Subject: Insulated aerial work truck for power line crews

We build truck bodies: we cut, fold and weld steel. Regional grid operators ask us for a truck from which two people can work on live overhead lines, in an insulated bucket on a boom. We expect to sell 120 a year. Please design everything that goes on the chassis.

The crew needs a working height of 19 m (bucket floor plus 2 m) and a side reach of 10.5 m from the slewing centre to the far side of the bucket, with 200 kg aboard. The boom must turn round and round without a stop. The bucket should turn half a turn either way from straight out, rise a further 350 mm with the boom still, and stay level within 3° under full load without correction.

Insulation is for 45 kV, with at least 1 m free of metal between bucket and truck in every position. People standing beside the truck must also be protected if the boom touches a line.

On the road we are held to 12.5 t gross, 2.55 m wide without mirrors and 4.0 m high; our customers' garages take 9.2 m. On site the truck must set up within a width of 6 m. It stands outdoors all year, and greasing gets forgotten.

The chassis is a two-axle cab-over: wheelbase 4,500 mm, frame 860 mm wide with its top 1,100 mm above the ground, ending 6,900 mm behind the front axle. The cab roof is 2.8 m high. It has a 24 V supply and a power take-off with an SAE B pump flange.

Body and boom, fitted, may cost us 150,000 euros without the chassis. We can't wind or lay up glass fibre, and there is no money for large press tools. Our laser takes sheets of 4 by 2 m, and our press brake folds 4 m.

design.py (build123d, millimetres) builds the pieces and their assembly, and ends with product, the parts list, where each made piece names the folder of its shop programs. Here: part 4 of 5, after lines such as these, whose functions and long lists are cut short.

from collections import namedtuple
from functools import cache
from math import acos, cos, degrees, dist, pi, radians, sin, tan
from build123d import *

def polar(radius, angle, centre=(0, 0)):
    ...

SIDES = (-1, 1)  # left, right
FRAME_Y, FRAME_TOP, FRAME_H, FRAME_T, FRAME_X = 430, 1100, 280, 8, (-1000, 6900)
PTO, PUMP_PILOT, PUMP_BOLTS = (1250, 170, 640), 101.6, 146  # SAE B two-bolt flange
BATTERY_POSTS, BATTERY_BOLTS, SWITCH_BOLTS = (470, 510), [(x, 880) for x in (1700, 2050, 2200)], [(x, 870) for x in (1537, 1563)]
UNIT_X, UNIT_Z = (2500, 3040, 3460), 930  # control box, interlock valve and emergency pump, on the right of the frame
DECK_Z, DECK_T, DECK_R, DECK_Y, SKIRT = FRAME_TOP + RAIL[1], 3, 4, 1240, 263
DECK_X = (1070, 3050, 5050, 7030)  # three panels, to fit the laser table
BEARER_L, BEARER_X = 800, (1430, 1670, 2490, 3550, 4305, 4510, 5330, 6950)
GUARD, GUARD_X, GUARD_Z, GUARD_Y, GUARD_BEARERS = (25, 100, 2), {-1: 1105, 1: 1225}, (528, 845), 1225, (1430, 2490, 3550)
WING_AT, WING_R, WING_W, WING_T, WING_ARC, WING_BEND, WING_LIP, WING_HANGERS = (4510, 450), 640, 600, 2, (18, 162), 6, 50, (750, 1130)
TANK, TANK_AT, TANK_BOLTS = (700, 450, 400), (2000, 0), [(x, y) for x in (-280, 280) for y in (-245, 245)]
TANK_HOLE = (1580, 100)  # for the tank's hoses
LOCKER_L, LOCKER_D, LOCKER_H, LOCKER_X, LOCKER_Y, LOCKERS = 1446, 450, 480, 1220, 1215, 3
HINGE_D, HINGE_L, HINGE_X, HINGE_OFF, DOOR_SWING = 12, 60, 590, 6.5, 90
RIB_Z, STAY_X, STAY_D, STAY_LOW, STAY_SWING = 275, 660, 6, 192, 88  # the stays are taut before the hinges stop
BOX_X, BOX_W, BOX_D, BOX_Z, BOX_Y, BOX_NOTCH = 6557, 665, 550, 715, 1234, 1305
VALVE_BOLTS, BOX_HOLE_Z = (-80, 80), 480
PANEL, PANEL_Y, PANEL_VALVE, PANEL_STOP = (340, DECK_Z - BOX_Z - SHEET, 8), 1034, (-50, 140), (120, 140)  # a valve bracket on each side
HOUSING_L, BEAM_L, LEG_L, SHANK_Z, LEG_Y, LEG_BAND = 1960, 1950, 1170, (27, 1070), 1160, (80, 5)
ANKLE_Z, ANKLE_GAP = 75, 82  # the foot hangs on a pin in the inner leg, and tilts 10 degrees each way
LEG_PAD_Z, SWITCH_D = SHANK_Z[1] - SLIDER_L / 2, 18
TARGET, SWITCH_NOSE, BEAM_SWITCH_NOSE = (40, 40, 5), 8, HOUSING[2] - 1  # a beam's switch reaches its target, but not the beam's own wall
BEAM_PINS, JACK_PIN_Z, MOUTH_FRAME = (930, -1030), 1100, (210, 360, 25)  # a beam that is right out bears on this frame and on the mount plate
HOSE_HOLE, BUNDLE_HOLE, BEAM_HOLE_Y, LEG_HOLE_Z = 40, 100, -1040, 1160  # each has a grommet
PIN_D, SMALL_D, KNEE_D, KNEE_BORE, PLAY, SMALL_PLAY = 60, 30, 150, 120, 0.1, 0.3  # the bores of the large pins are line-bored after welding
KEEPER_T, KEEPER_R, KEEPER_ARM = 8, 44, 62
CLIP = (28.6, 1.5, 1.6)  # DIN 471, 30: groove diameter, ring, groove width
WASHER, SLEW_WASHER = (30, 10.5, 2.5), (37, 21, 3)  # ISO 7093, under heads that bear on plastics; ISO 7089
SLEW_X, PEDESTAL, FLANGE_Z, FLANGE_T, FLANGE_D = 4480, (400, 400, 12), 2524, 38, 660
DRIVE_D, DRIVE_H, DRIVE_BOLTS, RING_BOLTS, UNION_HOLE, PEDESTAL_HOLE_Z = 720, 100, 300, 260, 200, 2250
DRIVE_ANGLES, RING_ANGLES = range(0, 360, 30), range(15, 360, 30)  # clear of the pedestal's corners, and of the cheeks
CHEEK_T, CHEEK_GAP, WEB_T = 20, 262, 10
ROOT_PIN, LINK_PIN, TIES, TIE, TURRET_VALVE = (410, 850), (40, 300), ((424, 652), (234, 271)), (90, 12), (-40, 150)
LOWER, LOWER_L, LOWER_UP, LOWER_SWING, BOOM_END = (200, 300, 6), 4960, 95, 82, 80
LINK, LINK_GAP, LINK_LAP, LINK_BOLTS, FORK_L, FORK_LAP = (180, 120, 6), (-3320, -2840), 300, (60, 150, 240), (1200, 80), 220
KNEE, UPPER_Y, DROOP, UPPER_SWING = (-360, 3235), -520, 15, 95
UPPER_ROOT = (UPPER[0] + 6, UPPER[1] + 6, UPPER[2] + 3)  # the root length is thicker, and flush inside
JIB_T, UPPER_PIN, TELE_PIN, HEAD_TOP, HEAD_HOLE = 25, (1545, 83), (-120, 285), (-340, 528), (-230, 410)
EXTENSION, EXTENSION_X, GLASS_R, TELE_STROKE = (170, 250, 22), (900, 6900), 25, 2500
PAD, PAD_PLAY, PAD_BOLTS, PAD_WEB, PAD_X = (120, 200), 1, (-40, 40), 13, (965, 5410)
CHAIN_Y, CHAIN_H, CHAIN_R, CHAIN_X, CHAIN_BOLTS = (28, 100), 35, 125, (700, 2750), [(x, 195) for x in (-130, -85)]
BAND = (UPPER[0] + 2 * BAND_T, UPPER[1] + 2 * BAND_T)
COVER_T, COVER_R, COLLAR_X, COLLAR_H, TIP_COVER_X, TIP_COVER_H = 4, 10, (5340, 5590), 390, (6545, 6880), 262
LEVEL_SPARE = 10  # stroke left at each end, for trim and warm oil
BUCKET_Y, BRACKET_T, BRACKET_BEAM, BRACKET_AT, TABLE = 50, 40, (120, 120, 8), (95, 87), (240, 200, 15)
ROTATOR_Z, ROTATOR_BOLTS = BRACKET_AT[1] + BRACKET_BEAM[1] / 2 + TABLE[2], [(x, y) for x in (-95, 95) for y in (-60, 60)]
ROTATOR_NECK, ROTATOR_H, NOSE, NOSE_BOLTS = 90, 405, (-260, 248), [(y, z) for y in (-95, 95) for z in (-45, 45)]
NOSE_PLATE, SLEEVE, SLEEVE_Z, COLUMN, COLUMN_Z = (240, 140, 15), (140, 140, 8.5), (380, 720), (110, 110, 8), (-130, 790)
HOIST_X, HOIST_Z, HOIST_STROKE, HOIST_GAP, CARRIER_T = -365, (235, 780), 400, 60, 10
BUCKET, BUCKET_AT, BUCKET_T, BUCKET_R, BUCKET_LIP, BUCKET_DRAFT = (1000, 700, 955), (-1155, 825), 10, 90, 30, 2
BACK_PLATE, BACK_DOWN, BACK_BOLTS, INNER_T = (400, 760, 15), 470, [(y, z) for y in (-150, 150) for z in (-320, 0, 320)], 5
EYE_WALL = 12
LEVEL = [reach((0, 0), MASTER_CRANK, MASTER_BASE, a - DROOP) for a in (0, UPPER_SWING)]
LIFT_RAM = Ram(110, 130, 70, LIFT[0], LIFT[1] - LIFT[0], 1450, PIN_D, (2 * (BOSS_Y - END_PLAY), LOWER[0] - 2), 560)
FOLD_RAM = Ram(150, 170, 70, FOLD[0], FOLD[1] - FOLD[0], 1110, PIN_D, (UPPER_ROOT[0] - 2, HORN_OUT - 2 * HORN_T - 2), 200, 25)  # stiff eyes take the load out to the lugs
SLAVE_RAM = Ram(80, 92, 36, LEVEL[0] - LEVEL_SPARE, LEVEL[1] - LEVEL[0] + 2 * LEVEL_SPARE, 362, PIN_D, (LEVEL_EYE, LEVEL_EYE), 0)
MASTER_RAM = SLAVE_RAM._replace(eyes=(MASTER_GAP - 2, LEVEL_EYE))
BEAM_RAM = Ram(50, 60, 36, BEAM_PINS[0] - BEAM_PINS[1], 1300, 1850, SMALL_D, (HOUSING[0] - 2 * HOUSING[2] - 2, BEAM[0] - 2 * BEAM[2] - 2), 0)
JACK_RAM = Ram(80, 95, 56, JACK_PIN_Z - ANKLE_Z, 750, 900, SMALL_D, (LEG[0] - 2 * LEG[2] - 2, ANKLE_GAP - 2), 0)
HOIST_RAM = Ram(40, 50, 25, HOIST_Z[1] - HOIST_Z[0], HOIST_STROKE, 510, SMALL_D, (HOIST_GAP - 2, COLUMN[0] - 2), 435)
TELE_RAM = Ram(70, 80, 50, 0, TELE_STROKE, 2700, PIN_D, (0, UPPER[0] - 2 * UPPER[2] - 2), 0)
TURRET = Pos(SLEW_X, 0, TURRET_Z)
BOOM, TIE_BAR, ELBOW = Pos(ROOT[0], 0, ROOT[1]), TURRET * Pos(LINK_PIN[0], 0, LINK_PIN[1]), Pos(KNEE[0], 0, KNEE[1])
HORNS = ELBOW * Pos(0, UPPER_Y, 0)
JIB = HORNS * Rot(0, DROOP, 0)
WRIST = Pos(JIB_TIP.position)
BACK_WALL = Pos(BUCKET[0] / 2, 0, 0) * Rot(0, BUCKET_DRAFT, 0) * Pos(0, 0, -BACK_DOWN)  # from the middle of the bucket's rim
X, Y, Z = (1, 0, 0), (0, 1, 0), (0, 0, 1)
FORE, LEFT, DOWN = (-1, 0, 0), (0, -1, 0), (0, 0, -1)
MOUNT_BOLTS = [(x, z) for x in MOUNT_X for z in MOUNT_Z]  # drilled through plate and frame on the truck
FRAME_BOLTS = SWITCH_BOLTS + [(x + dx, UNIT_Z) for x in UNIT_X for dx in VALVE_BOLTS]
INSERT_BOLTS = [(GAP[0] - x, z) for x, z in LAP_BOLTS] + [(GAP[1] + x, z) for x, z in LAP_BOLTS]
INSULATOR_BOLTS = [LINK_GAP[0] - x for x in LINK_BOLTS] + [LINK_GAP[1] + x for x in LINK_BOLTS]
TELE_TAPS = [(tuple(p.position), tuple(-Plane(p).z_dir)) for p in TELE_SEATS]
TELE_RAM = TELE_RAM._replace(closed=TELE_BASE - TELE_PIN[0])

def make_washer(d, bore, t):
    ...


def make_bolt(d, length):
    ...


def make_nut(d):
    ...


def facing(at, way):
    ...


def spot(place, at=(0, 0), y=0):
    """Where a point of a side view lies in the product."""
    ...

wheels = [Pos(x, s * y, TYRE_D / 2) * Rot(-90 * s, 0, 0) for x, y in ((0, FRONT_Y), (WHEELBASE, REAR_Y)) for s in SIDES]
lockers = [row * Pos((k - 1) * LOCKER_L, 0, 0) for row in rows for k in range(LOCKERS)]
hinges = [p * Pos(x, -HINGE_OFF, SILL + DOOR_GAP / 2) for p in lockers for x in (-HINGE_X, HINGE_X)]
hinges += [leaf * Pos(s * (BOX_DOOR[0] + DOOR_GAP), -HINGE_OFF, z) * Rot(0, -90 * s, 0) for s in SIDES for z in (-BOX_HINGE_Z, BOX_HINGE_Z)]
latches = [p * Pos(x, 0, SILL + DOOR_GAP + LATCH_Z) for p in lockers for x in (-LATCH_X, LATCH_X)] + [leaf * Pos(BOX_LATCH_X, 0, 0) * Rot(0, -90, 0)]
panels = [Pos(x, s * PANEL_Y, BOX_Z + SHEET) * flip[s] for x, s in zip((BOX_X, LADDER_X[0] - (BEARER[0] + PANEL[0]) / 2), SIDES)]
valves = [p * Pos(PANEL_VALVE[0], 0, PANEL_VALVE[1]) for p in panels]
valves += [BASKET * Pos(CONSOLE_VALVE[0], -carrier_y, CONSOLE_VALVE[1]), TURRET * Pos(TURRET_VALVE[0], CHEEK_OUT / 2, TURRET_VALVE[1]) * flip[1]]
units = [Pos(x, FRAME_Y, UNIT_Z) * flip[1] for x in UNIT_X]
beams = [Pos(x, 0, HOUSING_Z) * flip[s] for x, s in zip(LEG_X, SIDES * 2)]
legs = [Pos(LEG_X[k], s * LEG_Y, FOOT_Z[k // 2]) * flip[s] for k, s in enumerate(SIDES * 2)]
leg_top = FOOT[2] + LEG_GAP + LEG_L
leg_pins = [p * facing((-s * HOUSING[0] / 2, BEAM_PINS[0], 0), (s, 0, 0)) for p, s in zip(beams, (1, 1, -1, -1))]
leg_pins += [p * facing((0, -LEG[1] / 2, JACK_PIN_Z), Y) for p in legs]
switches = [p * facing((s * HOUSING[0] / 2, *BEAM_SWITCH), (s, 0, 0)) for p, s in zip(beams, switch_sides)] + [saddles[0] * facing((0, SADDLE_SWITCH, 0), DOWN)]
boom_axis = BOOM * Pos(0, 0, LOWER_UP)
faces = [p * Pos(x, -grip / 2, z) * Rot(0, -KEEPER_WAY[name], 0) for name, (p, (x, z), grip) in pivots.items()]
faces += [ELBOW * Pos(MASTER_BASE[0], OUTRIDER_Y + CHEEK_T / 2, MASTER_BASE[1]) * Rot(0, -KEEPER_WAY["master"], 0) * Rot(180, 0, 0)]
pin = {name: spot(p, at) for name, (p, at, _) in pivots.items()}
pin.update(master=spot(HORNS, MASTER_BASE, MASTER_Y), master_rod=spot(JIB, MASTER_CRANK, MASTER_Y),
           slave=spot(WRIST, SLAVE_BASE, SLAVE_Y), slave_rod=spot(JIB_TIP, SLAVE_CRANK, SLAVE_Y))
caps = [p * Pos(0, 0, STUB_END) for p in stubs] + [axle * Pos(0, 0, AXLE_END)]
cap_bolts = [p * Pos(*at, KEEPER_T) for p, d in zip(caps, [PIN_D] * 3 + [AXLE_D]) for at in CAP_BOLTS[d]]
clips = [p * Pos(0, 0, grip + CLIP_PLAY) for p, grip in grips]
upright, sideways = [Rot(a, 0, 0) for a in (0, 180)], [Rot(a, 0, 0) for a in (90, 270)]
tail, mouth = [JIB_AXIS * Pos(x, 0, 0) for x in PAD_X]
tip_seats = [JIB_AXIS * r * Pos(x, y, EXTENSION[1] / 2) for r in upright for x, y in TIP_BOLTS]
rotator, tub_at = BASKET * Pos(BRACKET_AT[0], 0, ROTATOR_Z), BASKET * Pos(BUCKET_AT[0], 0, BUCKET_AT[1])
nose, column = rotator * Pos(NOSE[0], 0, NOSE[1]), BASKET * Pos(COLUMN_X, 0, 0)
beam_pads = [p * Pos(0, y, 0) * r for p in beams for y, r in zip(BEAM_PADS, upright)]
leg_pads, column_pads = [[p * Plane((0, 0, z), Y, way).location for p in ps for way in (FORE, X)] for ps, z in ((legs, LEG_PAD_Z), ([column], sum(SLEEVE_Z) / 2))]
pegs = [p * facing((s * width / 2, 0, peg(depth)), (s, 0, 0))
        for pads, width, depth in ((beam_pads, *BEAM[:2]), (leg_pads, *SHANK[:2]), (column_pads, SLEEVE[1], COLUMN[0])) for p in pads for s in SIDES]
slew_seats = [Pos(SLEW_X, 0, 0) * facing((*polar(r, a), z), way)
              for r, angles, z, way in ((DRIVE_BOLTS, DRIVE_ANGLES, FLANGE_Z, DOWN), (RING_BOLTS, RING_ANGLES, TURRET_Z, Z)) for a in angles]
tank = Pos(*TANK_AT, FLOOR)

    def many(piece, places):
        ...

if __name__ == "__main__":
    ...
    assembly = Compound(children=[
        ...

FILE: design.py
        *many(make_nut(16), [facing((x, s * (FRAME_Y - FRAME_T), z), (0, -s, 0)) for s in SIDES for x, z in MOUNT_BOLTS]),  # Mount nut
        *many(make_bolt(16, 40), [facing((x, FRAME_Y - FRAME_T, z), LEFT) for x, z in BATTERY_BOLTS]),  # Battery bolt
        *many(make_bolt(8, 20), [facing((x, FRAME_Y - FRAME_T, z), LEFT) for x, z in FRAME_BOLTS]),  # Frame bolt
        *many(make_bolt(10, 25), [tank * Pos(x, y, 5) for x, y in TANK_BOLTS]),  # Tank bolt
        *many(make_nut(10), [tank * facing((x, y, -DECK_T), DOWN) for x, y in TANK_BOLTS]),  # Tank nut
        *many(make_bolt(12, 35), [Pos(*PTO) * facing((14, 0, s * PUMP_BOLTS / 2), X) for s in SIDES]),  # Pump bolt
        *many(make_bolt(8, 20), [p * facing((x, t, 0), Y) for p, t in zip(valves, (PANEL[2], PANEL[2], CARRIER_T)) for x in VALVE_BOLTS]),  # Valve bolt
        *many(make_bolt(8, 35), [valves[3] * facing((x, CHEEK_T, 0), Y) for x in VALVE_BOLTS]),  # Turret valve bolt
        *many(make_bolt(8, 35), [JIB * facing((x, UPPER_ROOT[0] / 2 + JIB_T, z), Y) for x, z in CHAIN_BOLTS]),  # Chain bolt
        *many(make_washer(*SLEW_WASHER), slew_seats),  # Slew washer
        *many(make_bolt(20, 65), [p * Pos(0, 0, SLEW_WASHER[2]) for p in slew_seats]),  # Slew bolt
        *many(make_bolt(16, 50), [boom_axis * facing((x, s * LOWER[0] / 2, z), (0, s, 0)) for s in SIDES for x, z in INSERT_BOLTS]),  # Insert bolt
        *many(make_bolt(16, 150), [TIE_BAR * Pos(x, 0, LINK[1] / 2) for x in INSULATOR_BOLTS]),  # Link bolt
        *many(make_nut(16), [TIE_BAR * facing((x, 0, -LINK[1] / 2), DOWN) for x in INSULATOR_BOLTS]),  # Link nut
        *many(make_bolt(10, 20), [p * facing((KEEPER_ARM, -KEEPER_T, 0), LEFT) for p in faces]),  # Keeper bolt
        *many(make_bolt(10, 25), cap_bolts),  # Cap bolt
        *many(make_bolt(10, 45), [mouth * r * Pos(0, y, z) for rs, z in ((upright, BAND[1] / 2), (sideways, BAND[0] / 2 + COVER_T)) for r in rs for y in PAD_BOLTS]),  # Mouth bolt
        *many(make_bolt(10, 40), [p * Pos(0, 0, WASHER[2]) for p in tip_seats]),  # Tip bolt
        *many(make_bolt(12, 30), [rotator * facing((x, y, -TABLE[2]), DOWN) for x, y in ROTATOR_BOLTS]),  # Rotator bolt
        *many(make_bolt(12, 35), [nose * facing((-NOSE_PLATE[2], y, z), FORE) for y, z in NOSE_BOLTS]),  # Nose bolt
        *many(make_bolt(12, 30), [tub_at * BACK_WALL * facing((-BUCKET_T - INNER_T, y, z), FORE) for y, z in BACK_BOLTS]),  # Bucket bolt
    ])

    # ------------------------------------------------------------ The product

    def no(name, *numbers):
        return [f"{name}-{k}" for k in numbers]

    def up_to(name, last, first=1):
        return no(name, *range(first, last + 1))

    def ones(*names):
        return [f"{name}-1" for name in names]

    def made(material, finish, *names):
        return {n: dict(folder=n.lower().replace(" ", "_"), material=material, finish=finish) for n in names}

    def bought(unit, finish, material="steel", **grams):
        return {n.replace("_", " "): dict(bought=unit, finish=finish, material=material, grams=g) for n, g in grams.items()}

    def cylinder(name, ram, finish, barrel, piston_rod, more=""):
        unit = f"hydraulic cylinder {ram.bore}/{ram.rod} x {ram.stroke:.0f} with bushed eyes, holding valve{more}, 250 bar"
        return {**bought(unit, finish, **{name + "_barrel": barrel}), **bought(unit, "chrome", "steel, hard chromed", **{name + "_rod": piston_rod})}

    def threads(name, d, pitch, holes, depth, male=False):
        pieces[name].setdefault("threads", []).extend({"male": male, "d": d, "pitch": pitch, "from": at, "to": Vector(at) + Vector(way) * depth} for at, way in holes)

    YELLOW, BLACK, WHITE, S355, S235, TRUCK = "#f7a800 paint", "#202124 paint", "white paint", "structural steel S355", "mild steel S235", "4x2 chassis cab, 4500 wheelbase"
    pieces = {
        **bought(TRUCK, BLACK, Chassis=3200e3), **bought(TRUCK, YELLOW, Cab=360e3, Left_cab_door=30e3, Right_cab_door=30e3, Bumper=40e3),
        **bought(TRUCK, "clear", "glass", Windscreen=20e3, Rear_window=8e3, Door_glass=6e3),
        **bought(TRUCK, "#1c1c1e plastic", "PP", Cab_interior=90e3, Air_intake=5e3, Window_seal=600, Left_mirror=4e3, Right_mirror=4e3, Door_handle=300),
        **bought(TRUCK, "#45464c plastic", "PP", Louvre=1500, Front_wing=4e3), **bought(TRUCK, "white plastic", "PC", Indicator=100, Roof_lamp=100, Headlamp=1500),
        **bought(TRUCK, "black rubber", "rubber NR", Tyre=55e3), **bought(TRUCK, BLACK, Wheel=40e3, Twin_wheel=80e3), **bought(TRUCK, "zinc steel", Wheel_nuts=2500),
        **made(S355, BLACK, "Main rail", "Tail rail", "Cross tube", "Mount plate", "Shear plate", "Housing", "Mouth frame", "Foot", "Foot lug", "Bumper bracket", "Underrun bar"),
        **made(S235, BLACK, "Bearer", "Front deck", "Middle deck", "Rear deck", "Tail plate", "Lamp bracket", "Mudguard hanger", "Mudguard", "Mudguard lip",
               "Ladder stile", "Ladder rung", "Valve bracket"),
        **made(S235, WHITE, "Guard hanger", "Left guard rail", "Right guard rail", "Guard post", "Guard plate", "Handrail", "Stanchion", "Hose guard", "Console"),
        **made(S235, YELLOW, "Locker wall", "Locker shell", "Locker front", "Catch bar", "Locker door", "Door rib", "Box shell", "Box back", "Box front", "Box mullion", "Box door",
               "Box latch door", "Door strip", "Front post", "Middle post", "Rear post", "Boom saddle", "Extension saddle", "Rest column", "Rest cap", "Rest prong", "Hatch", "Switch target"),
        **made(S355, YELLOW, "Beam", "Leg", "Leg cap", "Inner leg", "Pedestal", "Pedestal flange", "Turret base", "Left cheek", "Right cheek", "Tie tube", "Back web",
               "Front web", "Root tube", "Tip tube", "Boom eye", "Lift lug", "Rear link tube", "Front link tube", "Long fork", "Short fork", "Boss", "Elbow cheek",
               "Elbow box", "Outrider", "Outrider box", "Torque tube", "Outer horn", "Inner horn", "Knee hub", "Root shell", "Mouth shell", "Flange band", "Web band", "Left head plate", "Right head plate", "Head cover",
               "Fold lug", "Knee boss", "Bearing plate", "Leg band", "Rest plate", "Crank stub"),
        **made(S355, WHITE, "Tip spigot", "Tip cheek", "Bracket plate", "Bracket beam", "Rotator table", "Nose plate", "Lift sleeve",
               "Hoist lug", "Lift column", "Carrier", "Back plate", "Inner plate", "Bucket step", "Harness anchor", "Tip boss", "Crank pin", "Tip axle", "Axle cap"),
        **made(S355, "zinc steel", "Backing plate", "Keeper", "Flap strip", "Stub cap", "Packer"),
        **made("alloy steel 42CrMo4", "zinc steel", "Cheek pin", "Rod pin", "Jib pin", "Knee pin", "Leg pin", "Beam pin", "Hoist pin", "Master pin"),
        "Bracket stub": dict(folder="crank_stub", material=S355, finish=WHITE),
        **bought("self-lubricating bronze bush 60 x 70 x 60, r6 outside", "phosphor bronze", "phosphor bronze", Bush=540),
        **bought("self-lubricating bronze bush 150 x 165, cut to 40, r6 outside", "phosphor bronze", "phosphor bronze", Knee_bush=1300),
        **bought("self-lubricating flanged bronze bush 90 x 100 x 60, r6 outside", "phosphor bronze", "phosphor bronze", Tip_bush=900),
        # Gel-coated glass-cloth laminate PF GC 201 (14 GPa, 200 MPa); the extension's wound glass-epoxy is twice as stiff
        **made("phenolic laminate", WHITE, "Boom insert", "Link insulator"),
        **bought("wound glass-epoxy box 170 x 250 x 22, 6000 long, 28 GPa along its length, gel-coated, drilled to drawing", WHITE, "glass-fibre epoxy laminate", Extension=183e3),
        **bought("two-part structural epoxy resin, injected", "grey plastic", "epoxy resin", Insert_bond=2400, Link_bond=590, Tip_bond=450),
        **made("PA6", "white plastic", "Bucket"),
        **made("HDPE", "white plastic", "Liner"),
        **made("PA6", "white plastic", "Thick tail pad", "Keel pad", "Thin tail pad", "Thick mouth pad", "Thin mouth pad"),
        **made("acetal (POM)", "black plastic", "Beam pad", "Leg pad", "Column pad", "Barrel shoe"),
        **made("rubber CR", "black rubber", "Boom lining", "Extension lining", "Rest pad"),
        **made("ASA", "white plastic", "Collar half", "Tip cover half"), **made("rubber EPDM", "black rubber", "Mud flap"),
        **cylinder("Beam", BEAM_RAM, BLACK, 11e3, 15e3, " and 70 bar port relief"), **cylinder("Jack", JACK_RAM, BLACK, 21e3, 22e3, " and ground-pressure switch"),

        **cylinder("Lift", LIFT_RAM, "#2c303a paint", 55e3, 48e3), **cylinder("Fold", FOLD_RAM, "#2c303a paint", 70e3, 50e3, " and 110 mm eye tubes bushed at both ends"),
        **cylinder("Telescope", TELE_RAM, BLACK, 35e3, 40e3, " and 90 bar relief on the piston side"),  # so that the rod can't buckle
        **cylinder("Master", MASTER_RAM, BLACK, 11e3, 5e3, " and cross-port reliefs"), **cylinder("Slave", SLAVE_RAM, BLACK, 7e3, 5e3, " and cross-port reliefs"),
        **cylinder("Hoist", HOIST_RAM, WHITE, 4e3, 2500, " and end-of-stroke valve"),
        **bought("self-locking worm slewing drive 720, tilting moment 135 kNm, with oil motor, five-way rotary union and slip ring", BLACK, Slew_housing=130e3, Slew_ring=70e3),
        **bought("self-locking worm rotator with oil motor, end stops at 0 and 360 degrees and cam-worked sector valve, tilting moment 6 kNm", WHITE,
                 Rotator_base=12e3, Rotator_housing=28e3, Sector_valve=1500),
        **bought("weld-on hinge 12 x 60 with a stop at 90 degrees", YELLOW, Hinge_pin_half=40, Hinge_door_half=35),
        "Door stay": dict(bought="braided polyester cord 6 mm, 7 kN", material="cord", finish="black fabric", grams=20),
        **bought("weld-in recessed quarter-turn latch 96 x 96", "stainless steel 304", "stainless steel 304", Latch_pan=250),
        **bought("weld-in recessed quarter-turn latch 96 x 96", BLACK, Latch_handle=150),
        **bought("four-spool hand-lever valve bank with carry-over port, 250 bar", BLACK, Valve_bank=7e3),
        **bought("four-spool valve bank, worked by hand or by pilot oil, with pilot reducer and station selector, 250 bar", BLACK, Turret_valve=10e3),
        **bought("bucket control valve: four pilot levers, and three spools for rotator, lift and trim, 250 bar", BLACK, Bucket_valve=8e3),
        **bought("interlock manifold with main relief, inlet checks, and 24 V 20 W boom/outrigger diverter and dump valves", BLACK, Interlock_valve=8e3),
        **bought("emergency pump 24 V 2 kW, 2 cm3, with contactor, 100 A fuse and relief valve", BLACK, Emergency_pump=12e3),
        **bought("sealed safety control box 24 V with relays, air switches, tilt alarm, emergency pump button and 10 A fuse", "grey paint", Control_box=3e3),
        **bought("inductive proximity switch M18 x 1, 8 mm, two-wire, 24 V", "nickel steel", Proximity_switch=70),

        **bought("inductive proximity switch M18 x 1, flush, 5 mm, two-wire, 24 V", "nickel steel", Beam_switch=70),
        **bought("emergency stop button in a sealed housing, 24 V, stem M10", "red plastic", "PA6", Stop_button=200),
        **bought("air plunger, stem M10: pushed it stops all, pulled it starts the emergency pump", "red plastic", "PA6", Air_plunger=200),
        **bought("plastic drag chain 35 x 72, radius 125, with tray and end brackets", "black plastic", "PA6", Hose_chain=7e3),
        **bought("gear pump 25 cm3, SAE B flange, 250 bar", BLACK, Pump=9e3), **bought("hydraulic oil tank 120 l with strainer and return filter, filled", BLACK, Oil_tank=130e3),
        **bought("ribbed tube end plug 100 x 25", "white plastic", "LDPE", Guard_plug=20), **bought("ribbed tube end plug 120 x 80", "black plastic", "LDPE", Bar_plug=60),
        **bought("lead-acid battery 24 V 120 Ah in its steel carrier", BLACK, Battery=90e3),
        **bought("sealed lighting switch with 10 A fuse, 24 V, worked by relay from the cab", "black plastic", "PA6", Lighting_switch=400),
        **bought("push-in grommet 40", "black rubber", "rubber EPDM", Grommet=8), **bought("push-in grommet 100", "black rubber", "rubber EPDM", Large_grommet=25),
        **bought("weld-on earthing ball stud 25 mm, IEC 61230, left unpainted", "stainless steel 304", "stainless steel 304", Earthing_stud=260),
        **bought("swivel lifting eye M20", "orange paint", Lifting_eye=1200),
        **bought("side marker lamp LED 24 V 1 W, stud M6", "orange plastic", "PC", Marker_lamp=60),
        **bought("combination rear lamp LED 24 V 20 W (tail, stop, indicator, reversing, fog and plate light), stud M6", "red plastic", "PC", Tail_lamp=600),
        **bought("flashing beacon LED 24 V 5 W, stud M10", "orange plastic", "PC", Beacon=300),
        "Circlip": dict(bought=f"shaft circlip DIN 471 {SMALL_D} x {CLIP[1]}", material="spring steel", finish="blackened spring steel", flexible=True),
        # Bolts are grade 8.8 unless named; those in tapped holes are set with threadlocker, which has no join of its own
        **{n + " bolt": dict(bought="ISO4017 M" + size) for n, size in {
            "Flap": "8x25", "Mount": "16x45", "Battery": "16x40", "Frame": "8x20", "Tank": "10x25", "Pump": "12x35", "Valve": "8x20", "Turret valve": "8x35",
            "Chain": "8x35", "Slew": "20x65 10.9", "Insert": "16x50", "Link": "16x150", "Keeper": "10x20", "Cap": "10x25", "Knee": "12x35", "Mouth": "10x45",
            "Tip": "10x40", "Rotator": "12x30", "Nose": "12x35", "Bucket": "12x30"}.items()},
        **{n + " nut": dict(bought=f"ISO10511 M{d}") for n, d in dict(Lamp=6, Flap=8, Mount=16, Tank=10, Link=16).items()},
        "Washer": dict(bought="large washer ISO 7093, 10", material="steel", finish="zinc steel"), "Slew washer": dict(bought="ISO7089 M20"),
        "Pad screw": dict(bought="ISO4762 M10x55"), "Peg screw": dict(bought="ISO7380 M8x12"),
    }
    threads("Chassis", 12, 1.75, [((*PTO[:2], PTO[2] + s * PUMP_BOLTS / 2), FORE) for s in SIDES], 25)
    threads("Battery", 16, 2, [((x, FRAME_Y, z), Y) for x, z in BATTERY_BOLTS], 40)
    threads("Lighting switch", 8, 1.25, [((x, FRAME_Y, z), Y) for x, z in SWITCH_BOLTS], 16)
    threads("Slew housing", 20, 2.5, [((*polar(DRIVE_BOLTS, a), 0), Z) for a in DRIVE_ANGLES], 30)
    threads("Slew ring", 20, 2.5, [((*polar(RING_BOLTS, a), DRIVE_H), DOWN) for a in RING_ANGLES], 30)
    threads("Rotator base", 12, 1.75, [((x, y, 0), Z) for x, y in ROTATOR_BOLTS], 20)
    threads("Rotator housing", 12, 1.75, [((NOSE[0], y, NOSE[1] + z), X) for y, z in NOSE_BOLTS], 25)
    threads("Rotator housing", 20, 2.5, [((0, 0, ROTATOR_H), DOWN)], 35)
    for name in "Valve bank", "Turret valve", "Bucket valve", "Control box", "Interlock valve", "Emergency pump":
        threads(name, 8, 1.25, [((x, 0, 0), LEFT) for x in VALVE_BOLTS], 24)
    threads("Hose chain", 8, 1.25, [((x, UPPER_ROOT[0] / 2, z), LEFT) for x, z in CHAIN_BOLTS], 16)
    threads("Telescope barrel", 10, 1.5, TELE_TAPS, 20)
    for name, d, pitch, length in (("Lifting eye", 20, 2.5, 30), ("Beacon", 10, 1.5, 10), ("Marker lamp", 6, 1, 14), ("Tail lamp", 6, 1, 14),
                                   ("Proximity switch", SWITCH_D, 1, SWITCH_NOSE), ("Beam switch", SWITCH_D, 1, BEAM_SWITCH_NOSE), ("Stop button", 10, 1.5, 8), ("Air plunger", 10, 1.5, 8)):
        threads(name, d, pitch, [((0, 0, 0), DOWN)], length, male=True)

    joins = []

    def join(kind, a, b):
        """One to each of many, or two lists pair by pair."""
        joins.extend([p, q, kind] for p, q in zip([a] * len(b) if isinstance(a, str) else a, b))

    def put(copies, way=Z, travel=300, **more):
        return {"put": copies if isinstance(copies, list) else [copies], **(more or {"from": way, "travel": travel})}

    def group(name, *steps):
        return {"group": name, "steps": list(steps)}

    def pair(left, right, travel=300):
        """From the left, and from the right."""
        return put(left, LEFT, travel), put(right, Y, travel)

    aft, above = (Rot(0, DROOP, 0) * Pos(*X)).position, (Rot(0, DROOP, 0) * Pos(*Z)).position  # along and across the upper boom
    main_pins = up_to("Cheek pin", 4) + up_to("Rod pin", 2) + up_to("Jib pin", 2) + ["Master pin-1"]

    def axial(name, places, numbers, travel=30):
        """Each copy goes on along its own z."""
        return [put(f"{name}-{k}", Plane(places[k - 1]).z_dir, travel) for k in numbers]

    def main_pin_in(k, way=LEFT):
        join("weld", main_pins[k - 1], no("Keeper", k))
        return group(f"pin {k}", put(main_pins[k - 1]), put(f"Keeper-{k}", way, 30)), put(f"@pin {k}", way, 330), put(f"Keeper bolt-{k}", way, 30)

    def clip(k):
        return axial("Circlip", clips, [k], 10)[0]

    def capped(k):
        return *axial("Stub cap", caps, [k]), *axial("Cap bolt", cap_bolts, (2 * k - 1, 2 * k))

    def padded(name, places, k, first):
        """The two pads of a slide and their four screws."""
        return *axial(name, places, (2 * k - 1, 2 * k), 80), *axial("Peg screw", pegs, range(first + 4 * k - 3, first + 4 * k + 1))

    # Body: MAG welded, then painted
    decks = ones("Front deck", "Middle deck", "Rear deck")
    for k, s in ((1, 0), (2, 1)):
        rail, tail_rail, row = f"Main rail-{k}", f"Tail rail-{k}", up_to("Bearer", 8 * k, 8 * k - 7)
        join("weld", rail, up_to("Cross tube", 4) + no("Housing", 2, 4) + row[:7] + no("Mount plate", 2 * k - 1, 2 * k) + no("Shear plate", 2 * k - 1, 2 * k) + decks)
        join("weld", tail_rail, ["Cross tube-5", "Housing-3", row[7], f"Mount plate-{2 * k}", f"Bumper bracket-{k}", "Tail plate-1", decks[2]])
        join("weld", no("Mount plate", *[2 * k - 1] * 2, *[2 * k] * 2), up_to("Housing", 4))
        join("weld", row, [decks[(x > DECK_X[1]) + (x > DECK_X[2])] for x in BEARER_X])
        join("weld", [f"Bumper bracket-{k}", f"Lamp bracket-{k}", f"Mudguard-{k}"], ["Underrun bar-1", row[7], f"Mudguard lip-{k}"])
        guard_rails, hangers = up_to(("Left", "Right")[s] + " guard rail", 2), up_to("Guard hanger", 3 * k, 3 * k - 2)
        join("weld", hangers, [row[BEARER_X.index(x)] for x in GUARD_BEARERS])
        for guard_rail in guard_rails:
            join("weld", guard_rail, hangers + no("Guard post", k))
        for other in (row[BEARER_X.index(WING_AT[0])], f"Mudguard-{k}"):
            join("weld", other, no("Mudguard hanger", 2 * k - 1, 2 * k))
        join("weld", f"Handrail-{k}", no("Stanchion", 2 * k - 1, 2 * k))
        join("weld", decks[2], no("Handrail", k) + no("Stanchion", 2 * k - 1, 2 * k))
    for k, place in enumerate(lockers, 1):
        wall = k + (k > LOCKERS)
        join("weld", f"Locker shell-{k}", no("Locker wall", wall, wall + 1) + no("Locker front", k) + [decks[(place.position.X > DECK_X[1])]])
        join("weld", f"Locker front-{k}", no("Catch bar", k) + no("Hinge pin half", 2 * k - 1, 2 * k) + [decks[(place.position.X > DECK_X[1])]])
        join("weld", f"Locker door-{k}", no("Hinge door half", 2 * k - 1, 2 * k) + no("Latch pan", 2 * k - 1, 2 * k) + no("Door rib", k))
        join("tie", no("Catch bar", k, k) + no("Door rib", k, k), no("Door stay", 2 * k - 1, 2 * k) * 2)
    join("press", no("Left guard rail", 1, 1, 2, 2) + no("Right guard rail", 1, 1, 2, 2) + no("Underrun bar", 1, 1), up_to("Guard plug", 8) + up_to("Bar plug", 2))
    join("weld", up_to("Housing", 4) + ["Left guard rail-2"], up_to("Mouth frame", 4) + ["Guard plate-1"])
    for bearer, stile in zip(no("Bearer", 17, 18), up_to("Ladder stile", 2)):
        join("weld", bearer, ["Tail rail-2", decks[2], stile])
        join("weld", stile, up_to("Ladder rung", 4))
    join("weld", up_to("Valve bracket", 2) * 2, ["Box shell-1", "Bearer-17", decks[2], decks[2]])
    join("weld", "Bumper bracket-2", ["Earthing stud-1"])
    join("weld", "Box shell-1", ones("Box back", "Box front", "Rear deck"))
    join("weld", "Box front-1", ["Box mullion-1"] + up_to("Hinge pin half", 16, 13))
    join("weld", "Box door-1", no("Hinge door half", 13, 14))
    join("weld", "Box latch door-1", no("Hinge door half", 15, 16) + ["Latch pan-13", "Door strip-1"])
    join("weld", "Pedestal-1", no("Cross tube", 3, 4) + ["Pedestal flange-1"])
    posts = ones("Front post", "Middle post", "Rear post")
    linings = up_to("Boom lining", 2) + ["Extension lining-1"]
    join("weld", posts * 2, decks + up_to("Boom saddle", 2) + ["Extension saddle-1"])
    join("glue", linings, up_to("Boom saddle", 2) + ["Extension saddle-1"])
    join("weld", "Rest cap-1", ["Rest column-1"] + up_to("Rest prong", 2))
    join("weld", decks[0], ["Rest column-1"])

    def unit(*names, numbers, way):
        return [put([f"{n}-{k}" for n in names], way, 100) for k in numbers]

    def locker(k):
        out, wall, both = Vector(0, -1 if k <= LOCKERS else 1, 0), k + (k > LOCKERS), (2 * k - 1, 2 * k)
        front = group(f"front {k}", put(f"Locker front-{k}"), put(f"Catch bar-{k}", -out), put(f"Locker door-{k}", out),
                      put(f"Door rib-{k}", -out),
                      *unit("Hinge pin half", "Hinge door half", numbers=both, way=out), *unit("Latch pan", "Latch handle", numbers=both, way=-out))
        return put(no("Locker wall", wall, wall + 1)[k % LOCKERS != 1:]), put(f"Locker shell-{k}"), front, put(f"@front {k}", out)

    rear_box = group("box", put("Box front-1"), put("Box mullion-1", Y), put(ones("Box door", "Box latch door"), LEFT), put("Door strip-1", LEFT),
                     *unit("Hinge pin half", "Hinge door half", numbers=range(13, 17), way=LEFT), put(["Latch pan-13", "Latch handle-13"], Y),
                     put("Box shell-1", Y), put("Valve bracket-1", Y, 500), put(["Valve bank-1", "Stop button-1"], LEFT, 30), put(no("Valve bolt", 1, 2), Y, 30),
                     put("Box back-1", Y))  # valve and button go in after painting, through an open door
    body = group(
        "body", put("Main rail-1"), put(up_to("Cross tube", 4), Y), put("Pedestal-1", Z, 400), put("Main rail-2", Y), put(up_to("Housing", 4)), put(up_to("Tail rail", 2), X),
        put("Cross tube-5"), put(up_to("Mount plate", 4), DOWN), *pair(no("Mouth frame", 1, 3), no("Mouth frame", 2, 4)),
        *pair(no("Shear plate", 1, 2), no("Shear plate", 3, 4)), *pair(up_to("Bearer", 8), up_to("Bearer", 18, 9)),
        *pair("Bumper bracket-1", "Bumper bracket-2"), put("Earthing stud-1", Y, 100), put("Underrun bar-1", X), put(up_to("Lamp bracket", 2), X), put(up_to("Guard hanger", 6) + up_to("Mudguard hanger", 4), DOWN),
        *pair(up_to("Left guard rail", 2), up_to("Right guard rail", 2)), *pair("Guard post-1", "Guard post-2"), put("Guard plate-1", LEFT),
        put(up_to("Ladder stile", 2), DOWN), put(up_to("Ladder rung", 4), Y), put("Valve bracket-2", DOWN),
        *[put(name, Z, 1500) for name in decks], put("Tail plate-1", X), put(up_to("Mudguard", 2), DOWN), *pair("Mudguard lip-1", "Mudguard lip-2"),
        put("Pedestal flange-1"), put(posts + ["Rest column-1"]), put(up_to("Boom saddle", 2) + ones("Extension saddle", "Rest cap")), put(up_to("Rest prong", 2)),
        put(up_to("Stanchion", 4)), put(up_to("Handrail", 2)), *[step for k in range(1, 7) for step in locker(k)],
        rear_box, put("@box", DOWN, 700))

    def outrigger(k):
        out, pin_way, both = Vector(0, SIDES[(k - 1) % 2], 0), -Plane(leg_pins[k - 1]).z_dir, (2 * k - 1, 2 * k)
        join("weld", f"Leg-{k}", [f"Beam-{k}", f"Leg cap-{k}"] + no("Leg band", *both))
        join("weld", no("Beam", k, k) + no("Foot", k, k), no("Bearing plate", *both) + no("Foot lug", *both))
        join("weld", f"Beam-{k}", no("Switch target", k))
        foot = group(f"foot {k}", put(f"Foot-{k}"), put(no("Foot lug", *both)))
        jack = group(f"jack {k}", foot, put(f"@foot {k}"), put(f"Inner leg-{k}"), put([f"Jack barrel-{k}", f"Jack rod-{k}"], Z, 1100),
                     put(f"Beam pin-{5 + k}", out, 170), clip(13 + k), *padded("Leg pad", leg_pads, k, 16))
        whole = group(f"outrigger {k}", put(f"Leg-{k}"), put(f"Leg cap-{k}"), put(f"Leg band-{both[0]}", out), put(f"Leg band-{both[1]}", -out), put(f"Beam-{k}", -out),
                      put(f"Bearing plate-{both[0]}", DOWN), put(f"Bearing plate-{both[1]}"), put(f"Switch target-{k}", Plane(switches[k - 1]).z_dir),
                      *padded("Beam pad", beam_pads, k, 0),
                      put(f"Grommet-{k}", Z, 20), put(f"Grommet-{4 + k}", -out, 20), put([f"Beam barrel-{k}", f"Beam rod-{k}"], -out, 2000),
                      put(f"Beam pin-{k}", pin_way, 170), clip(8 + k), jack, put(f"@jack {k}", DOWN, 1200), put(f"Leg pin-{4 + k}", out, 190), clip(4 + k), put(f"Beacon-{k}"))
        return foot, jack, whole, [put(f"@outrigger {k}", out, 2100), put(f"Leg pin-{k}", path=[pin_way * 190] + [(0, 0, -260), -out * 600] * (k < 3)), clip(k)]

    outriggers = [outrigger(k) for k in range(1, 5)]

    # Turret and booms
    cheeks, eyes, forks = ones("Left cheek", "Right cheek"), up_to("Boom eye", 4), up_to("Long fork", 2) + up_to("Short fork", 2)
    for cheek in cheeks:
        join("weld", cheek, ones("Turret base", "Back web", "Front web") + up_to("Tie tube", 2))
    tip_cheeks, head_plates = up_to("Tip cheek", 2), ones("Left head plate", "Right head plate")
    housings = up_to("Boss", 8) + no("Tip boss", 1, 1) + up_to("Knee boss", 2)
    join("weld", eyes + forks + tip_cheeks + head_plates, housings)
    # Bushes, plugs and grommets are drawn at the size of their holes, without their oversize
    join("press", up_to("Bush", 8) + up_to("Tip bush", 2) + up_to("Knee bush", 2), housings)
    join("weld", "Root tube-1", eyes[:2] + up_to("Lift lug", 2))
    join("weld", "Tip tube-1", eyes[2:] + ["Rest plate-1"])
    join("glue", up_to("Hatch", 2) + ["Rest pad-1"], ones("Tip tube", "Root tube", "Rest plate"))
    join("glue", "Boom insert-1", up_to("Insert bond", 2) + up_to("Backing plate", 4))
    join("weld", no("Rear link tube", 1, 1) + no("Front link tube", 1, 1), forks)
    join("glue", "Link insulator-1", up_to("Link bond", 2))
    join("glue", up_to("Insert bond", 2) + up_to("Link bond", 2) + ["Tip bond-1"], ones("Tip tube", "Root tube", "Front link tube", "Rear link tube", "Tip spigot"))
    join("weld", "Elbow box-1", up_to("Elbow cheek", 2))
    join("weld", "Torque tube-1", ones("Elbow cheek", "Outrider", "Inner horn"))  # full-penetration seams
    join("weld", "Outrider box-1", ones("Elbow cheek", "Outrider"))
    join("weld", "Knee hub-1", ones("Inner horn", "Outer horn"))
    join("weld", no("Root shell", 1, 1, 2) + ["Mouth shell-1"], ["Root shell-2"] + no("Mouth shell", 1, 2, 2))
    for flange_band, half in zip(up_to("Flange band", 2), no("Mouth shell", 2, 1)):
        join("weld", flange_band, [half] + up_to("Web band", 2))
        join("weld", half, up_to("Web band", 2))
    for name in head_plates:
        join("weld", name, up_to("Root shell", 2) + ["Head cover-1"])
    join("weld", "Root shell-1", up_to("Fold lug", 2))
    join("weld", ones("Crank stub", "Crank pin", "Crank pin", "Bracket stub"), [head_plates[1], *tip_cheeks, "Bracket plate-1"])
    join("weld", "Tip spigot-1", tip_cheeks)
    join("glue", "Extension-1", ["Tip bond-1"] + up_to("Tip cover half", 2))
    join("press", "Barrel shoe-1", ["Telescope barrel-1"])
    join("weld", "Carrier-2", up_to("Bucket step", 2) + up_to("Harness anchor", 2))
    join("weld", ones("Tip axle", "Bracket beam", "Bracket beam"), ones("Bracket plate", "Bracket plate", "Rotator table"))
    join("weld", "Lift sleeve-1", ones("Nose plate", "Hose guard") + up_to("Hoist lug", 2))
    join("weld", up_to("Carrier", 2) * 2 + ["Carrier-1"], ones("Lift column", "Lift column", "Back plate", "Back plate", "Console"))
    join("press", up_to("Grommet", 9) + up_to("Large grommet", 3), up_to("Beam", 4) + up_to("Leg", 4) + ones("Pedestal", "Front deck", "Box back", "Right head plate"))
    join("rests", "Liner-1", ["Bucket-1"])

    def ram(name, k=1):
        return [f"{name} barrel-{k}", f"{name} rod-{k}"]

    def slew_bolts(numbers, *path):
        return [put(f"{name}-{k}", path=path) for k in numbers for name in ("Slew washer", "Slew bolt")]

    def bushed(name, first, *plates):
        """Two eye plates, left and right, go on with their bosses; the bushes are pressed in last."""
        return [step for kind in (plates, no(name + "oss", first[0], first[1]), no(name + "ush", first[0], first[1])) for step in pair(*kind, 100)]

    turret = group("turret", put("Turret base-1"), put(cheeks[0]), put(ones("Back web", "Front web")), put(cheeks[1]), put(up_to("Tie tube", 2), LEFT, 350),
                   put(["Turret valve-1", "Stop button-3"], Y), put(up_to("Turret valve bolt", 2), LEFT, 50))
    link = group("link", group("rear link", put("Rear link tube-1"), *bushed("B", (5, 6), *forks[:2])), group("front link", put("Front link tube-1"), *bushed("B", (8, 7), *forks[:1:-1])),
                 put("Link insulator-1"), put("@rear link", X, 400), put("@front link", FORE, 400), put(up_to("Link bolt", 6)), put(up_to("Link nut", 6), DOWN, 50),
                 put(up_to("Link bond", 2), in_place="poured"))
    lower = group("lower boom", group("root", put("Root tube-1"), *pair(*up_to("Lift lug", 2)), *bushed("B", (1, 2), *eyes[:2])),
                  group("tip", put("Tip tube-1"), put("Rest plate-1", DOWN), *bushed("B", (4, 3), *eyes[:1:-1])),
                  put("Boom insert-1"), put(no("Backing plate", 1, 2), FORE, 800), put(no("Backing plate", 3, 4), X, 800), put("@root", X, 800), put("@tip", FORE, 800),
                  *pair(up_to("Insert bolt", 12), up_to("Insert bolt", 24, 13), 60), put(up_to("Insert bond", 2), in_place="poured"), put(up_to("Hatch", 2), LEFT), put("Rest pad-1", DOWN))
    elbow = group("elbow", put("Elbow cheek-2"), *[put(n, LEFT) for n in ones("Elbow box", "Elbow cheek", "Outrider box", "Torque tube", "Outrider", "Inner horn", "Knee hub", "Outer horn")])
    extension = group("extension", group("tip head", put("Tip spigot-1"), *pair(*tip_cheeks), put(ones("Crank pin", "Tip boss"), Y), *pair(*up_to("Tip bush", 2))),
                      put("Extension-1"), put("@tip head", aft), put("Tip bond-1", in_place="poured"), *pair(*up_to("Tip cover half", 2)),
                      put(up_to("Washer", 12, 9), above), put(up_to("Washer", 16, 13), -above), put(up_to("Tip bolt", 4), above), put(up_to("Tip bolt", 8, 5), -above),
                      group("telescope", put(ram("Telescope")), put("Barrel shoe-1", aft, 100)), put("@telescope", -aft, 3800),
                      put("Thick tail pad-1", above), put("Keel pad-1", -above), *pair(*up_to("Thin tail pad", 2)),
                      *[put(no(name, 2 * k + 1, 2 * k + 2), way) for name in ("Washer", "Pad screw") for k, way in enumerate((above, -above, LEFT, Y))])
    # Each half is butt welded, and dressed flush inside, before the box is closed
    halves = [group(f"half {k}", put(f"Root shell-{k}"), put(f"Mouth shell-{k}", aft)) for k in (1, 2)]

    upper = group("upper boom", *halves, put("@half 1"), put("@half 2", above),
                  *pair(*up_to("Web band", 2)), put("Flange band-1", above), put("Flange band-2", -above), *pair(*up_to("Fold lug", 2)),
                  *pair(*head_plates), put("Head cover-1", above), put(["Crank stub-1", "Large grommet-3"], Y), *pair(*up_to("Knee boss", 2)), *pair(*up_to("Knee bush", 2)),
                  extension, put("@extension", aft, 5800), *main_pin_in(8), put("Hose chain-1", in_place="threaded"), put(up_to("Chain bolt", 2), Y, 50),
                  *[put(c, aft, 200) for c in up_to("Thick mouth pad", 2) + up_to("Thin mouth pad", 2)],
                  put(no("Mouth bolt", 1, 2), above), put(no("Mouth bolt", 3, 4), -above), *pair(*up_to("Collar half", 2)), *pair(no("Mouth bolt", 5, 6), no("Mouth bolt", 7, 8)),
                  put(ram("Fold"), -above), *main_pin_in(7), put(ram("Master"), Y), *capped(1))
    bracket = group("bracket", put("Bracket plate-1"), put(["Tip axle-1", "Bracket stub-1"], LEFT), put("Bracket beam-1", Y), put("Rotator table-1"))
    sleeve = group("sleeve", put("Lift sleeve-1"), put(ones("Nose plate", "Hose guard"), X), put(up_to("Hoist lug", 2), FORE),
                   put(up_to("Column pad", 2), Z, 400), *axial("Peg screw", pegs, range(33, 37)), put(ram("Hoist"), FORE), put("Hoist pin-1", Y), clip(18),
                   put(ones("Rotator base", "Rotator housing", "Sector valve"), X), put(up_to("Nose bolt", 4), FORE, 50), put("Lifting eye-1"))
    basket = group("basket", sleeve, put("Lift column-1"), *pair(*up_to("Carrier", 2)), put("Back plate-1", FORE), put("Console-1", LEFT),
                   put(up_to("Bucket step", 2) + up_to("Harness anchor", 2), Y), put("Bucket valve-1"), put(no("Valve bolt", 5, 6), Y, 30), put("Air plunger-1", Y, 30),
                   put("@sleeve", Z, 700), put("Beam pin-5", Y), clip(13), put("Bucket-1", FORE), put("Inner plate-1", FORE, 100),
                   put(up_to("Bucket bolt", 6), (BACK_WALL * Pos(*FORE)).position - BACK_WALL.position, 50), put("Liner-1", Z, 1100))
    road_wheels = [no("Tyre", k) + no("Wheel", k) + no("Wheel nuts", k) for k in (1, 2)] + [no("Tyre", k, k + 2) + no("Twin wheel", k - 2) + no("Wheel nuts", k) for k in (3, 4)]
    truck = (ones("Chassis", "Cab", "Cab interior", "Windscreen", "Rear window", "Bumper", "Air intake", "Left mirror", "Right mirror", "Left cab door", "Right cab door")
             + ["Tyre-7", "Wheel-3"] + [c for n in ("Headlamp", "Window seal", "Door glass", "Louvre", "Door handle", "Indicator", "Roof lamp", "Front wing") for c in no(n, 1, 2)] + sum(road_wheels, []))

    order = [
        put(truck), put(ones("Battery", "Lighting switch", "Control box", "Interlock valve", "Emergency pump"), Y, 700),
        *[put(c, path=[(0, -130, 0), (0, 0, 400)]) for c in up_to("Battery bolt", 3) + up_to("Frame bolt", 8)],
        put("Pump-1", X, 100), put(up_to("Pump bolt", 2), X, 50), body, put("@body", Z, 2000), put(up_to("Packer", 14), DOWN, 200),
        *pair(up_to("Mount bolt", 14), up_to("Mount bolt", 28, 15), 50),
        *[put(f"Mount nut-{k}", path=[(0, 100 if k <= 14 else -100, 0), (0, 0, -210)]) for k in range(1, 29)],
        put(no("Guard plug", 1, 3, 5, 7), FORE, 25), put(no("Guard plug", 2, 4, 6, 8), X, 25), *pair(*up_to("Bar plug", 2)),
        put(up_to("Door stay", 12), in_place="tied"), put("Grommet-9", Y, 20), put("Large grommet-1"), put("Large grommet-2", Y, 20), put("Oil tank-1", Z, 600), put(up_to("Tank bolt", 4), Z, 50), put(up_to("Tank nut", 4), DOWN, 30),
        put(up_to("Mud flap", 2), X, 50), put(up_to("Flap strip", 2), X, 50), put(up_to("Flap bolt", 6), X, 40), put(up_to("Flap nut", 6), FORE, 20),
        *pair(up_to("Marker lamp", 4), up_to("Marker lamp", 8, 5)), put(up_to("Tail lamp", 2), X),
        *[put(f"Lamp nut-{k}", path=[(0, 30 if k <= 4 else -30, 0), (-40, 0, 0), (0, 0, -700)]) for k in range(1, 9)],
        put(no("Lamp nut", 9, 10), FORE, 20), put(["Valve bank-2", "Stop button-2"], Y, 100), put(no("Valve bolt", 3, 4), LEFT, 40), put(linings, above, 150),
        *[step for _, _, whole, steps in outriggers for step in (whole, *steps)], *axial("Beam switch", switches, range(1, 5)),
        *axial("Proximity switch", switches[4:], [1]),
        put(ones("Slew housing", "Slew ring")), *slew_bolts(range(1, 13), (0, 0, -100)), turret, put("@turret"),
        *slew_bolts(range(14, 24), (0, 0, 195)), *slew_bolts((13, 24), (0, 0, 75), (-150, 0, 0), (0, 0, 900)),
        link, put("@link", Z, 1000), put(ram("Lift"), Z, 1000), *main_pin_in(2), lower, put("@lower boom", Z, 600), *main_pin_in(1), *main_pin_in(5),
        elbow, put("@elbow", FORE, 900), *main_pin_in(3), *main_pin_in(4), upper, put("@upper boom", (0.3, 0, 1), 1200), put("Knee pin-1", LEFT, 900),
        put("Knee bolt-1", FORE, 200), *main_pin_in(6), *main_pin_in(9, Y),
        put(ram("Slave"), Y), *capped(2), bracket, put("@bracket", Y, 400), put("Axle cap-1", LEFT, 20), put(up_to("Cap bolt", 10, 7), LEFT, 30), *capped(3),
        basket, put("@basket", (0.2, 0, 1), 1200), put(up_to("Rotator bolt", 4), DOWN, 50)]

    def members(step, *without):
        """The copies of a group, and of the groups in it."""
        found = [c for s in step["steps"] for c in (members(s) if "group" in s else s["put"])]
        return [c for c in found if c[0] != "@" and not any(c in w for w in without)]

    def kept(*numbers):
        return [c for k in numbers for c in (main_pins[k - 1], f"Keeper-{k}", f"Keeper bolt-{k}")]

    swivel = [c for c in members(sleeve) if c not in ones("Rotator base", "Hoist rod")]
    bodies = {
        "truck": ["Chassis-1"], "turret": members(turret) + ["Slew ring-1"] + up_to("Slew bolt", 24, 13) + up_to("Slew washer", 24, 13) + kept(1, 2),
        "lower boom": members(lower) + kept(5), "link": members(link), "elbow": members(elbow) + kept(3, 4, 6, 9) + ["Knee pin-1", "Knee bolt-1"],
        "upper boom": members(upper, members(extension), ram("Fold"), ram("Master")) + ["Telescope rod-1"],
        "extension": members(extension, ["Telescope rod-1"]) + ["Stub cap-2"] + no("Cap bolt", 3, 4),
        "bracket": members(bracket) + ones("Axle cap", "Rotator base") + ["Stub cap-3"] + up_to("Cap bolt", 10, 5) + up_to("Rotator bolt", 4),
        "rotator": swivel, "bucket": members(basket, swivel, ["Rotator base-1"])}
    joints, stops, loops = [], [], []

    def joint(name, kind, on, at, axis, span=None, copies=None, ends=None, **more):
        """The joint of the body of that name; ends: the two copies that meet at each end of its span."""
        bodies.update({name: copies} if copies else {})
        joints.append(dict(name=name, type=kind, on=on, moves=name, at=at, axis=axis, **({"range": span} if span else {}), **more))
        stops.extend(dict(joint=name, at=end, between=ends) for end in (span if ends else ()))

    def strut(name, copies, on, drives, base, rod_pin, span, spare=0):
        """A cylinder that swings on its base pin and closes a loop at its rod pin; spare: stroke left at each end."""
        joint(name + " barrel", "hinge", on, base, Y, copies=copies[:1])
        joint(name + " rod", "slide", name + " barrel", rod_pin, (rod_pin - base).normalized(), (span[0] - spare, span[1] + spare), copies[1:], copies, holds_by=copies)
        loops.append(dict(between=[name + " rod", drives], at=rod_pin, axis=Y))

    raised, unfolded = {"lift rod": LIFT_RAM.stroke}, {"fold rod": FOLD_RAM.stroke}
    aloft = raised | unfolded
    joint("turret", "hinge", "truck", TURRET.position, Z, after=raised, holds_by=ones("Slew ring", "Slew housing"))
    strut("lift", ram("Lift"), "turret", "lower boom", pin["link"], pin["lift"], (0, LIFT_RAM.stroke))
    joint("lower boom", "hinge", "turret", pin["root"], Y)  # the cylinders' strokes end the swing of booms, link, elbow and bracket
    joint("link", "hinge", "turret", pin["link"], Y)
    joint("elbow", "hinge", "lower boom", pin["elbow"], LEFT)
    loops.append(dict(between=["link", "elbow"], at=pin["elbow_link"], axis=Y))
    joint("upper boom", "hinge", "elbow", HORNS.position, LEFT)
    strut("fold", ram("Fold"), "upper boom", "elbow", pin["fold"], pin["horn"], (0, FOLD_RAM.stroke))
    strut("master", ram("Master"), "elbow", "upper boom", pin["master"], pin["master_rod"], (0, LEVEL[1] - LEVEL[0]), LEVEL_SPARE)
    joint("extension", "slide", "upper boom", mouth.position, aft, (0, TELE_STROKE), ends=ram("Telescope"), holds_by=ram("Telescope"), after=aloft)
    joint("bracket", "hinge", "extension", WRIST.position, Y)
    strut("slave", ram("Slave"), "bracket", "extension", pin["slave"], pin["slave_rod"], (LEVEL[0] - LEVEL[1], 0), LEVEL_SPARE)
    # The bucket is stowed against one end stop. The sector valve ends its swing at 230 degrees, short of the boom, unless the lift is right up
    joint("rotator", "hinge", "bracket", rotator.position, DOWN, (0, 360), holds_by=ones("Rotator housing", "Rotator base"), after={**aloft, "bucket": HOIST_STROKE})
    joint("bucket", "slide", "rotator", spot(column, (0, SLEEVE_Z[0])), Z, (0, HOIST_STROKE), ends=ram("Hoist"), holds_by=ram("Hoist"))
    for k, (s, (foot, jack, whole, _)) in enumerate(zip(SIDES * 2, outriggers), 1):
        lowered = members(jack, no("Jack barrel", k))
        joint(f"beam {k}", "slide", "truck", beams[k - 1].position, (0, s, 0), (0, BEAM_RAM.stroke), members(whole, lowered, no("Beam barrel", k)),
              ram("Beam", k), holds_by=ram("Beam", k))
        joint(f"jack {k}", "slide", f"beam {k}", legs[k - 1].position, DOWN, (0, JACK_RAM.stroke), members(jack, members(foot), no("Jack barrel", k)),
              ram("Jack", k), holds_by=ram("Jack", k))  # past the ground, the truck rises
        joint(f"foot {k}", "hinge", f"jack {k}", spot(legs[k - 1], (0, ANKLE_Z)), Y, copies=members(foot), slack=True)
        joint(f"wheel {k}", "hinge", "truck", wheels[k - 1].position, Y, copies=road_wheels[k - 1])
    leaves = [no("Locker door", k) + no("Door rib", k) + no("Latch pan", 2 * k - 1, 2 * k) for k in range(1, 7)] + [["Box door-1"], ["Box latch door-1", "Door strip-1", "Latch pan-13"]]
    for k, copies in enumerate(leaves, 1):
        place, knuckle = hinges[2 * k - 1], [f"Hinge door half-{2 * k}", f"Hinge pin half-{2 * k}"]
        first = {f"latch {n}": 90 for n in ((2 * k - 1, 2 * k) if k < 7 else (13,))} | ({"door 8": DOOR_SWING} if k == 7 else {})
        joint(f"door {k}", "hinge", "truck", place.position, (place * Pos(*X)).position - place.position, (0, STAY_SWING if k < 7 else DOOR_SWING),
              copies + no("Hinge door half", 2 * k - 1, 2 * k), holds_by="hand", after=first)
        stops += [dict(joint=f"door {k}", at=end, between=knuckle) for end in (0, DOOR_SWING)[:1 + (k > 6)]]
    for k, place in enumerate(latches, 1):
        latch = [f"Latch handle-{k}", f"Latch pan-{k}"]
        joint(f"latch {k}", "hinge", f"door {(k + 1) // 2 + (k == 13)}", place.position, (place * Pos(*Y)).position - place.position, (0, 90), latch[:1], latch, holds_by=latch)

    cables = []

    def line(d, *route, twin=(0, 0, 0)):
        """A hose or lead through (body, point) stops; twin lays a flow and a return line, that far to each side."""
        for s in SIDES if any(twin) else (0,):
            through = []
            for k, ((first, a), (second, b)) in enumerate(zip(route, route[1:])):
                way, bend, aside = (b - a).normalized(), min(50, (b - a).length / 3), Vector(twin) * s
                through += [[first, a + aside + way * bend * (k > 0), way], [second, b + aside - way * bend * (k < len(route) - 2), way]]
            cables.append(dict(d=d, finish="black rubber", through=through))

    def on(name, place, *points):
        return [(name, (place * Pos(*p)).position) for p in points]

    def fixed(*points):
        return on("truck", Pos(), *points)

    def unit_port(x):
        """From between the rails, under the right one, and up to a unit on its outside."""
        return fixed((x, 200, 1060), (x, 300, 790), (x, FRAME_Y + 60, 790), (x, FRAME_Y + 60, UNIT_Z - 70))

    def bank_port(panel, s, z):
        """From between the rails, under one of them, and over a valve bracket."""
        x = (panel * Pos(30, 0, 0)).position.X
        return fixed((5300, s * 150, 1060), (x, s * 300, 1060), (x, s * 320, 790), (x, s * 520, 790), (x, s * 560, z), (x, s * (PANEL_Y + 40), z)) + on(
            "truck", panel, (30, -40, PANEL_VALVE[1] + 45))

    # Oil: either pump feeds the interlock valve. That feeds the outrigger banks only while the boom lies on its switch, and the turret only while
    # all beams are out and all jacks bear; any stop button opens its dump valve. The boom hoses don't conduct.
    # Hoses that share a way are drawn on one line, without their clips and their slack loops
    hole, union, across = TANK_HOLE[0], FLANGE_Z + FLANGE_T - 200, (0, 14, 0)
    to_tank = fixed((2600, 200, 1060), (hole, 75, 1060), (hole, 75, 1650), (hole + 70, 75, 1650))
    to_union = fixed((3900, 200, 1060), (SLEW_X, 0, 1060), (SLEW_X, 0, union))
    to_banks = [bank_port(*spec) for spec in zip(panels, SIDES, (BOX_Z + BOX_HOLE_Z, 1060))]
    suction = fixed((hole + 70, 125, 1430), (hole, 122, 1410), (hole, 122, 1060))
    line(38, *suction, *fixed((hole, 122, 900), (PTO[0] + 150, PTO[1], PTO[2])))
    line(19, *suction, *unit_port(UNIT_X[2]))
    line(22, *fixed((PTO[0] + 90, PTO[1], PTO[2] + 50), (1700, 200, 1060)), *unit_port(UNIT_X[1] - 75))
    line(12, *on("truck", units[2], (100, -60, 0)), *on("truck", units[1], (-100, -60, 0)))
    line(22, *unit_port(UNIT_X[1] - 25)[::-1], *to_tank)
    line(22, *unit_port(UNIT_X[1] + 25)[::-1], *to_banks[0])
    line(22, *to_banks[0][::-1], *to_banks[1])
    line(22, *to_banks[1][::-1], *to_tank)
    line(22, *unit_port(UNIT_X[1] + 75)[::-1], *to_union)
    line(22, *fixed((SLEW_X, 35, union), (SLEW_X, 35, 1060)), *to_tank)
    control = unit_port(UNIT_X[0])[::-1]
    for k, (beam, leg, switch) in enumerate(zip(beams, legs, switches), 1):
        under_rail = on("truck", beam, (0, 310, -165), (0, 320, -435), (0, 520, -435), (0, 1020, -170))
        to_jack = on("truck", beam, (0, 1020, 55), (0, 900, 55)) + on(f"beam {k}", beam, (0, 600, 55), (0, BEAM_HOLE_Y, 55))
        to_jack += on(f"beam {k}", leg, (0, BEAM_HOLE_Y + LEG_Y, LEG_HOLE_Z), (0, 30, LEG_HOLE_Z))
        feed = to_banks[(k - 1) % 2][::-1] + (fixed((3900, -200, 1060), (1500, -200, 1060)) if k < 3 else []) + under_rail
        line(12, *feed, *on("truck", beam, (0, 1000, -60), (0, 900, -60), (0, 880, -30)), twin=(10, 0, 0))
        jack_port = on(f"beam {k}", leg, (0, 20, JACK_PIN_Z + SMALL_D / 2 + EYE_WALL))
        line(12, *feed, *to_jack, *jack_port, twin=(7, 0, 0))
        loom = control + fixed((5300 if k > 2 else 1500, 200, 1060))
        for end in jack_port, on(f"beam {k}", leg, (0, 0, leg_top)):  # leads to the jack's pressure switch and to the beacon
            line(5, *loom, *under_rail, *to_jack, *end, twin=(0, 3, 0))
        line(5, *loom, *on("truck", beam, (0, -310, -165), (0, -320, -435), (0, -520, -435)), *on("truck", switch, (0, 0, 90), (0, 0, 42)), twin=(0, 3, 0))
    valve_port = on("turret", TURRET, (50, 190, TURRET_VALVE[1] - 45), (50, 190, 55), (50, 80, 55))
    for d, apart in (18, 10), (14, 28):  # from the union, and back through it to the slewing motor
        line(d, *on("turret", TURRET, (0, 50, 55), (0, 190, 55), (0, 190, TURRET_VALVE[1] - 45)), twin=(apart, 0, 0))
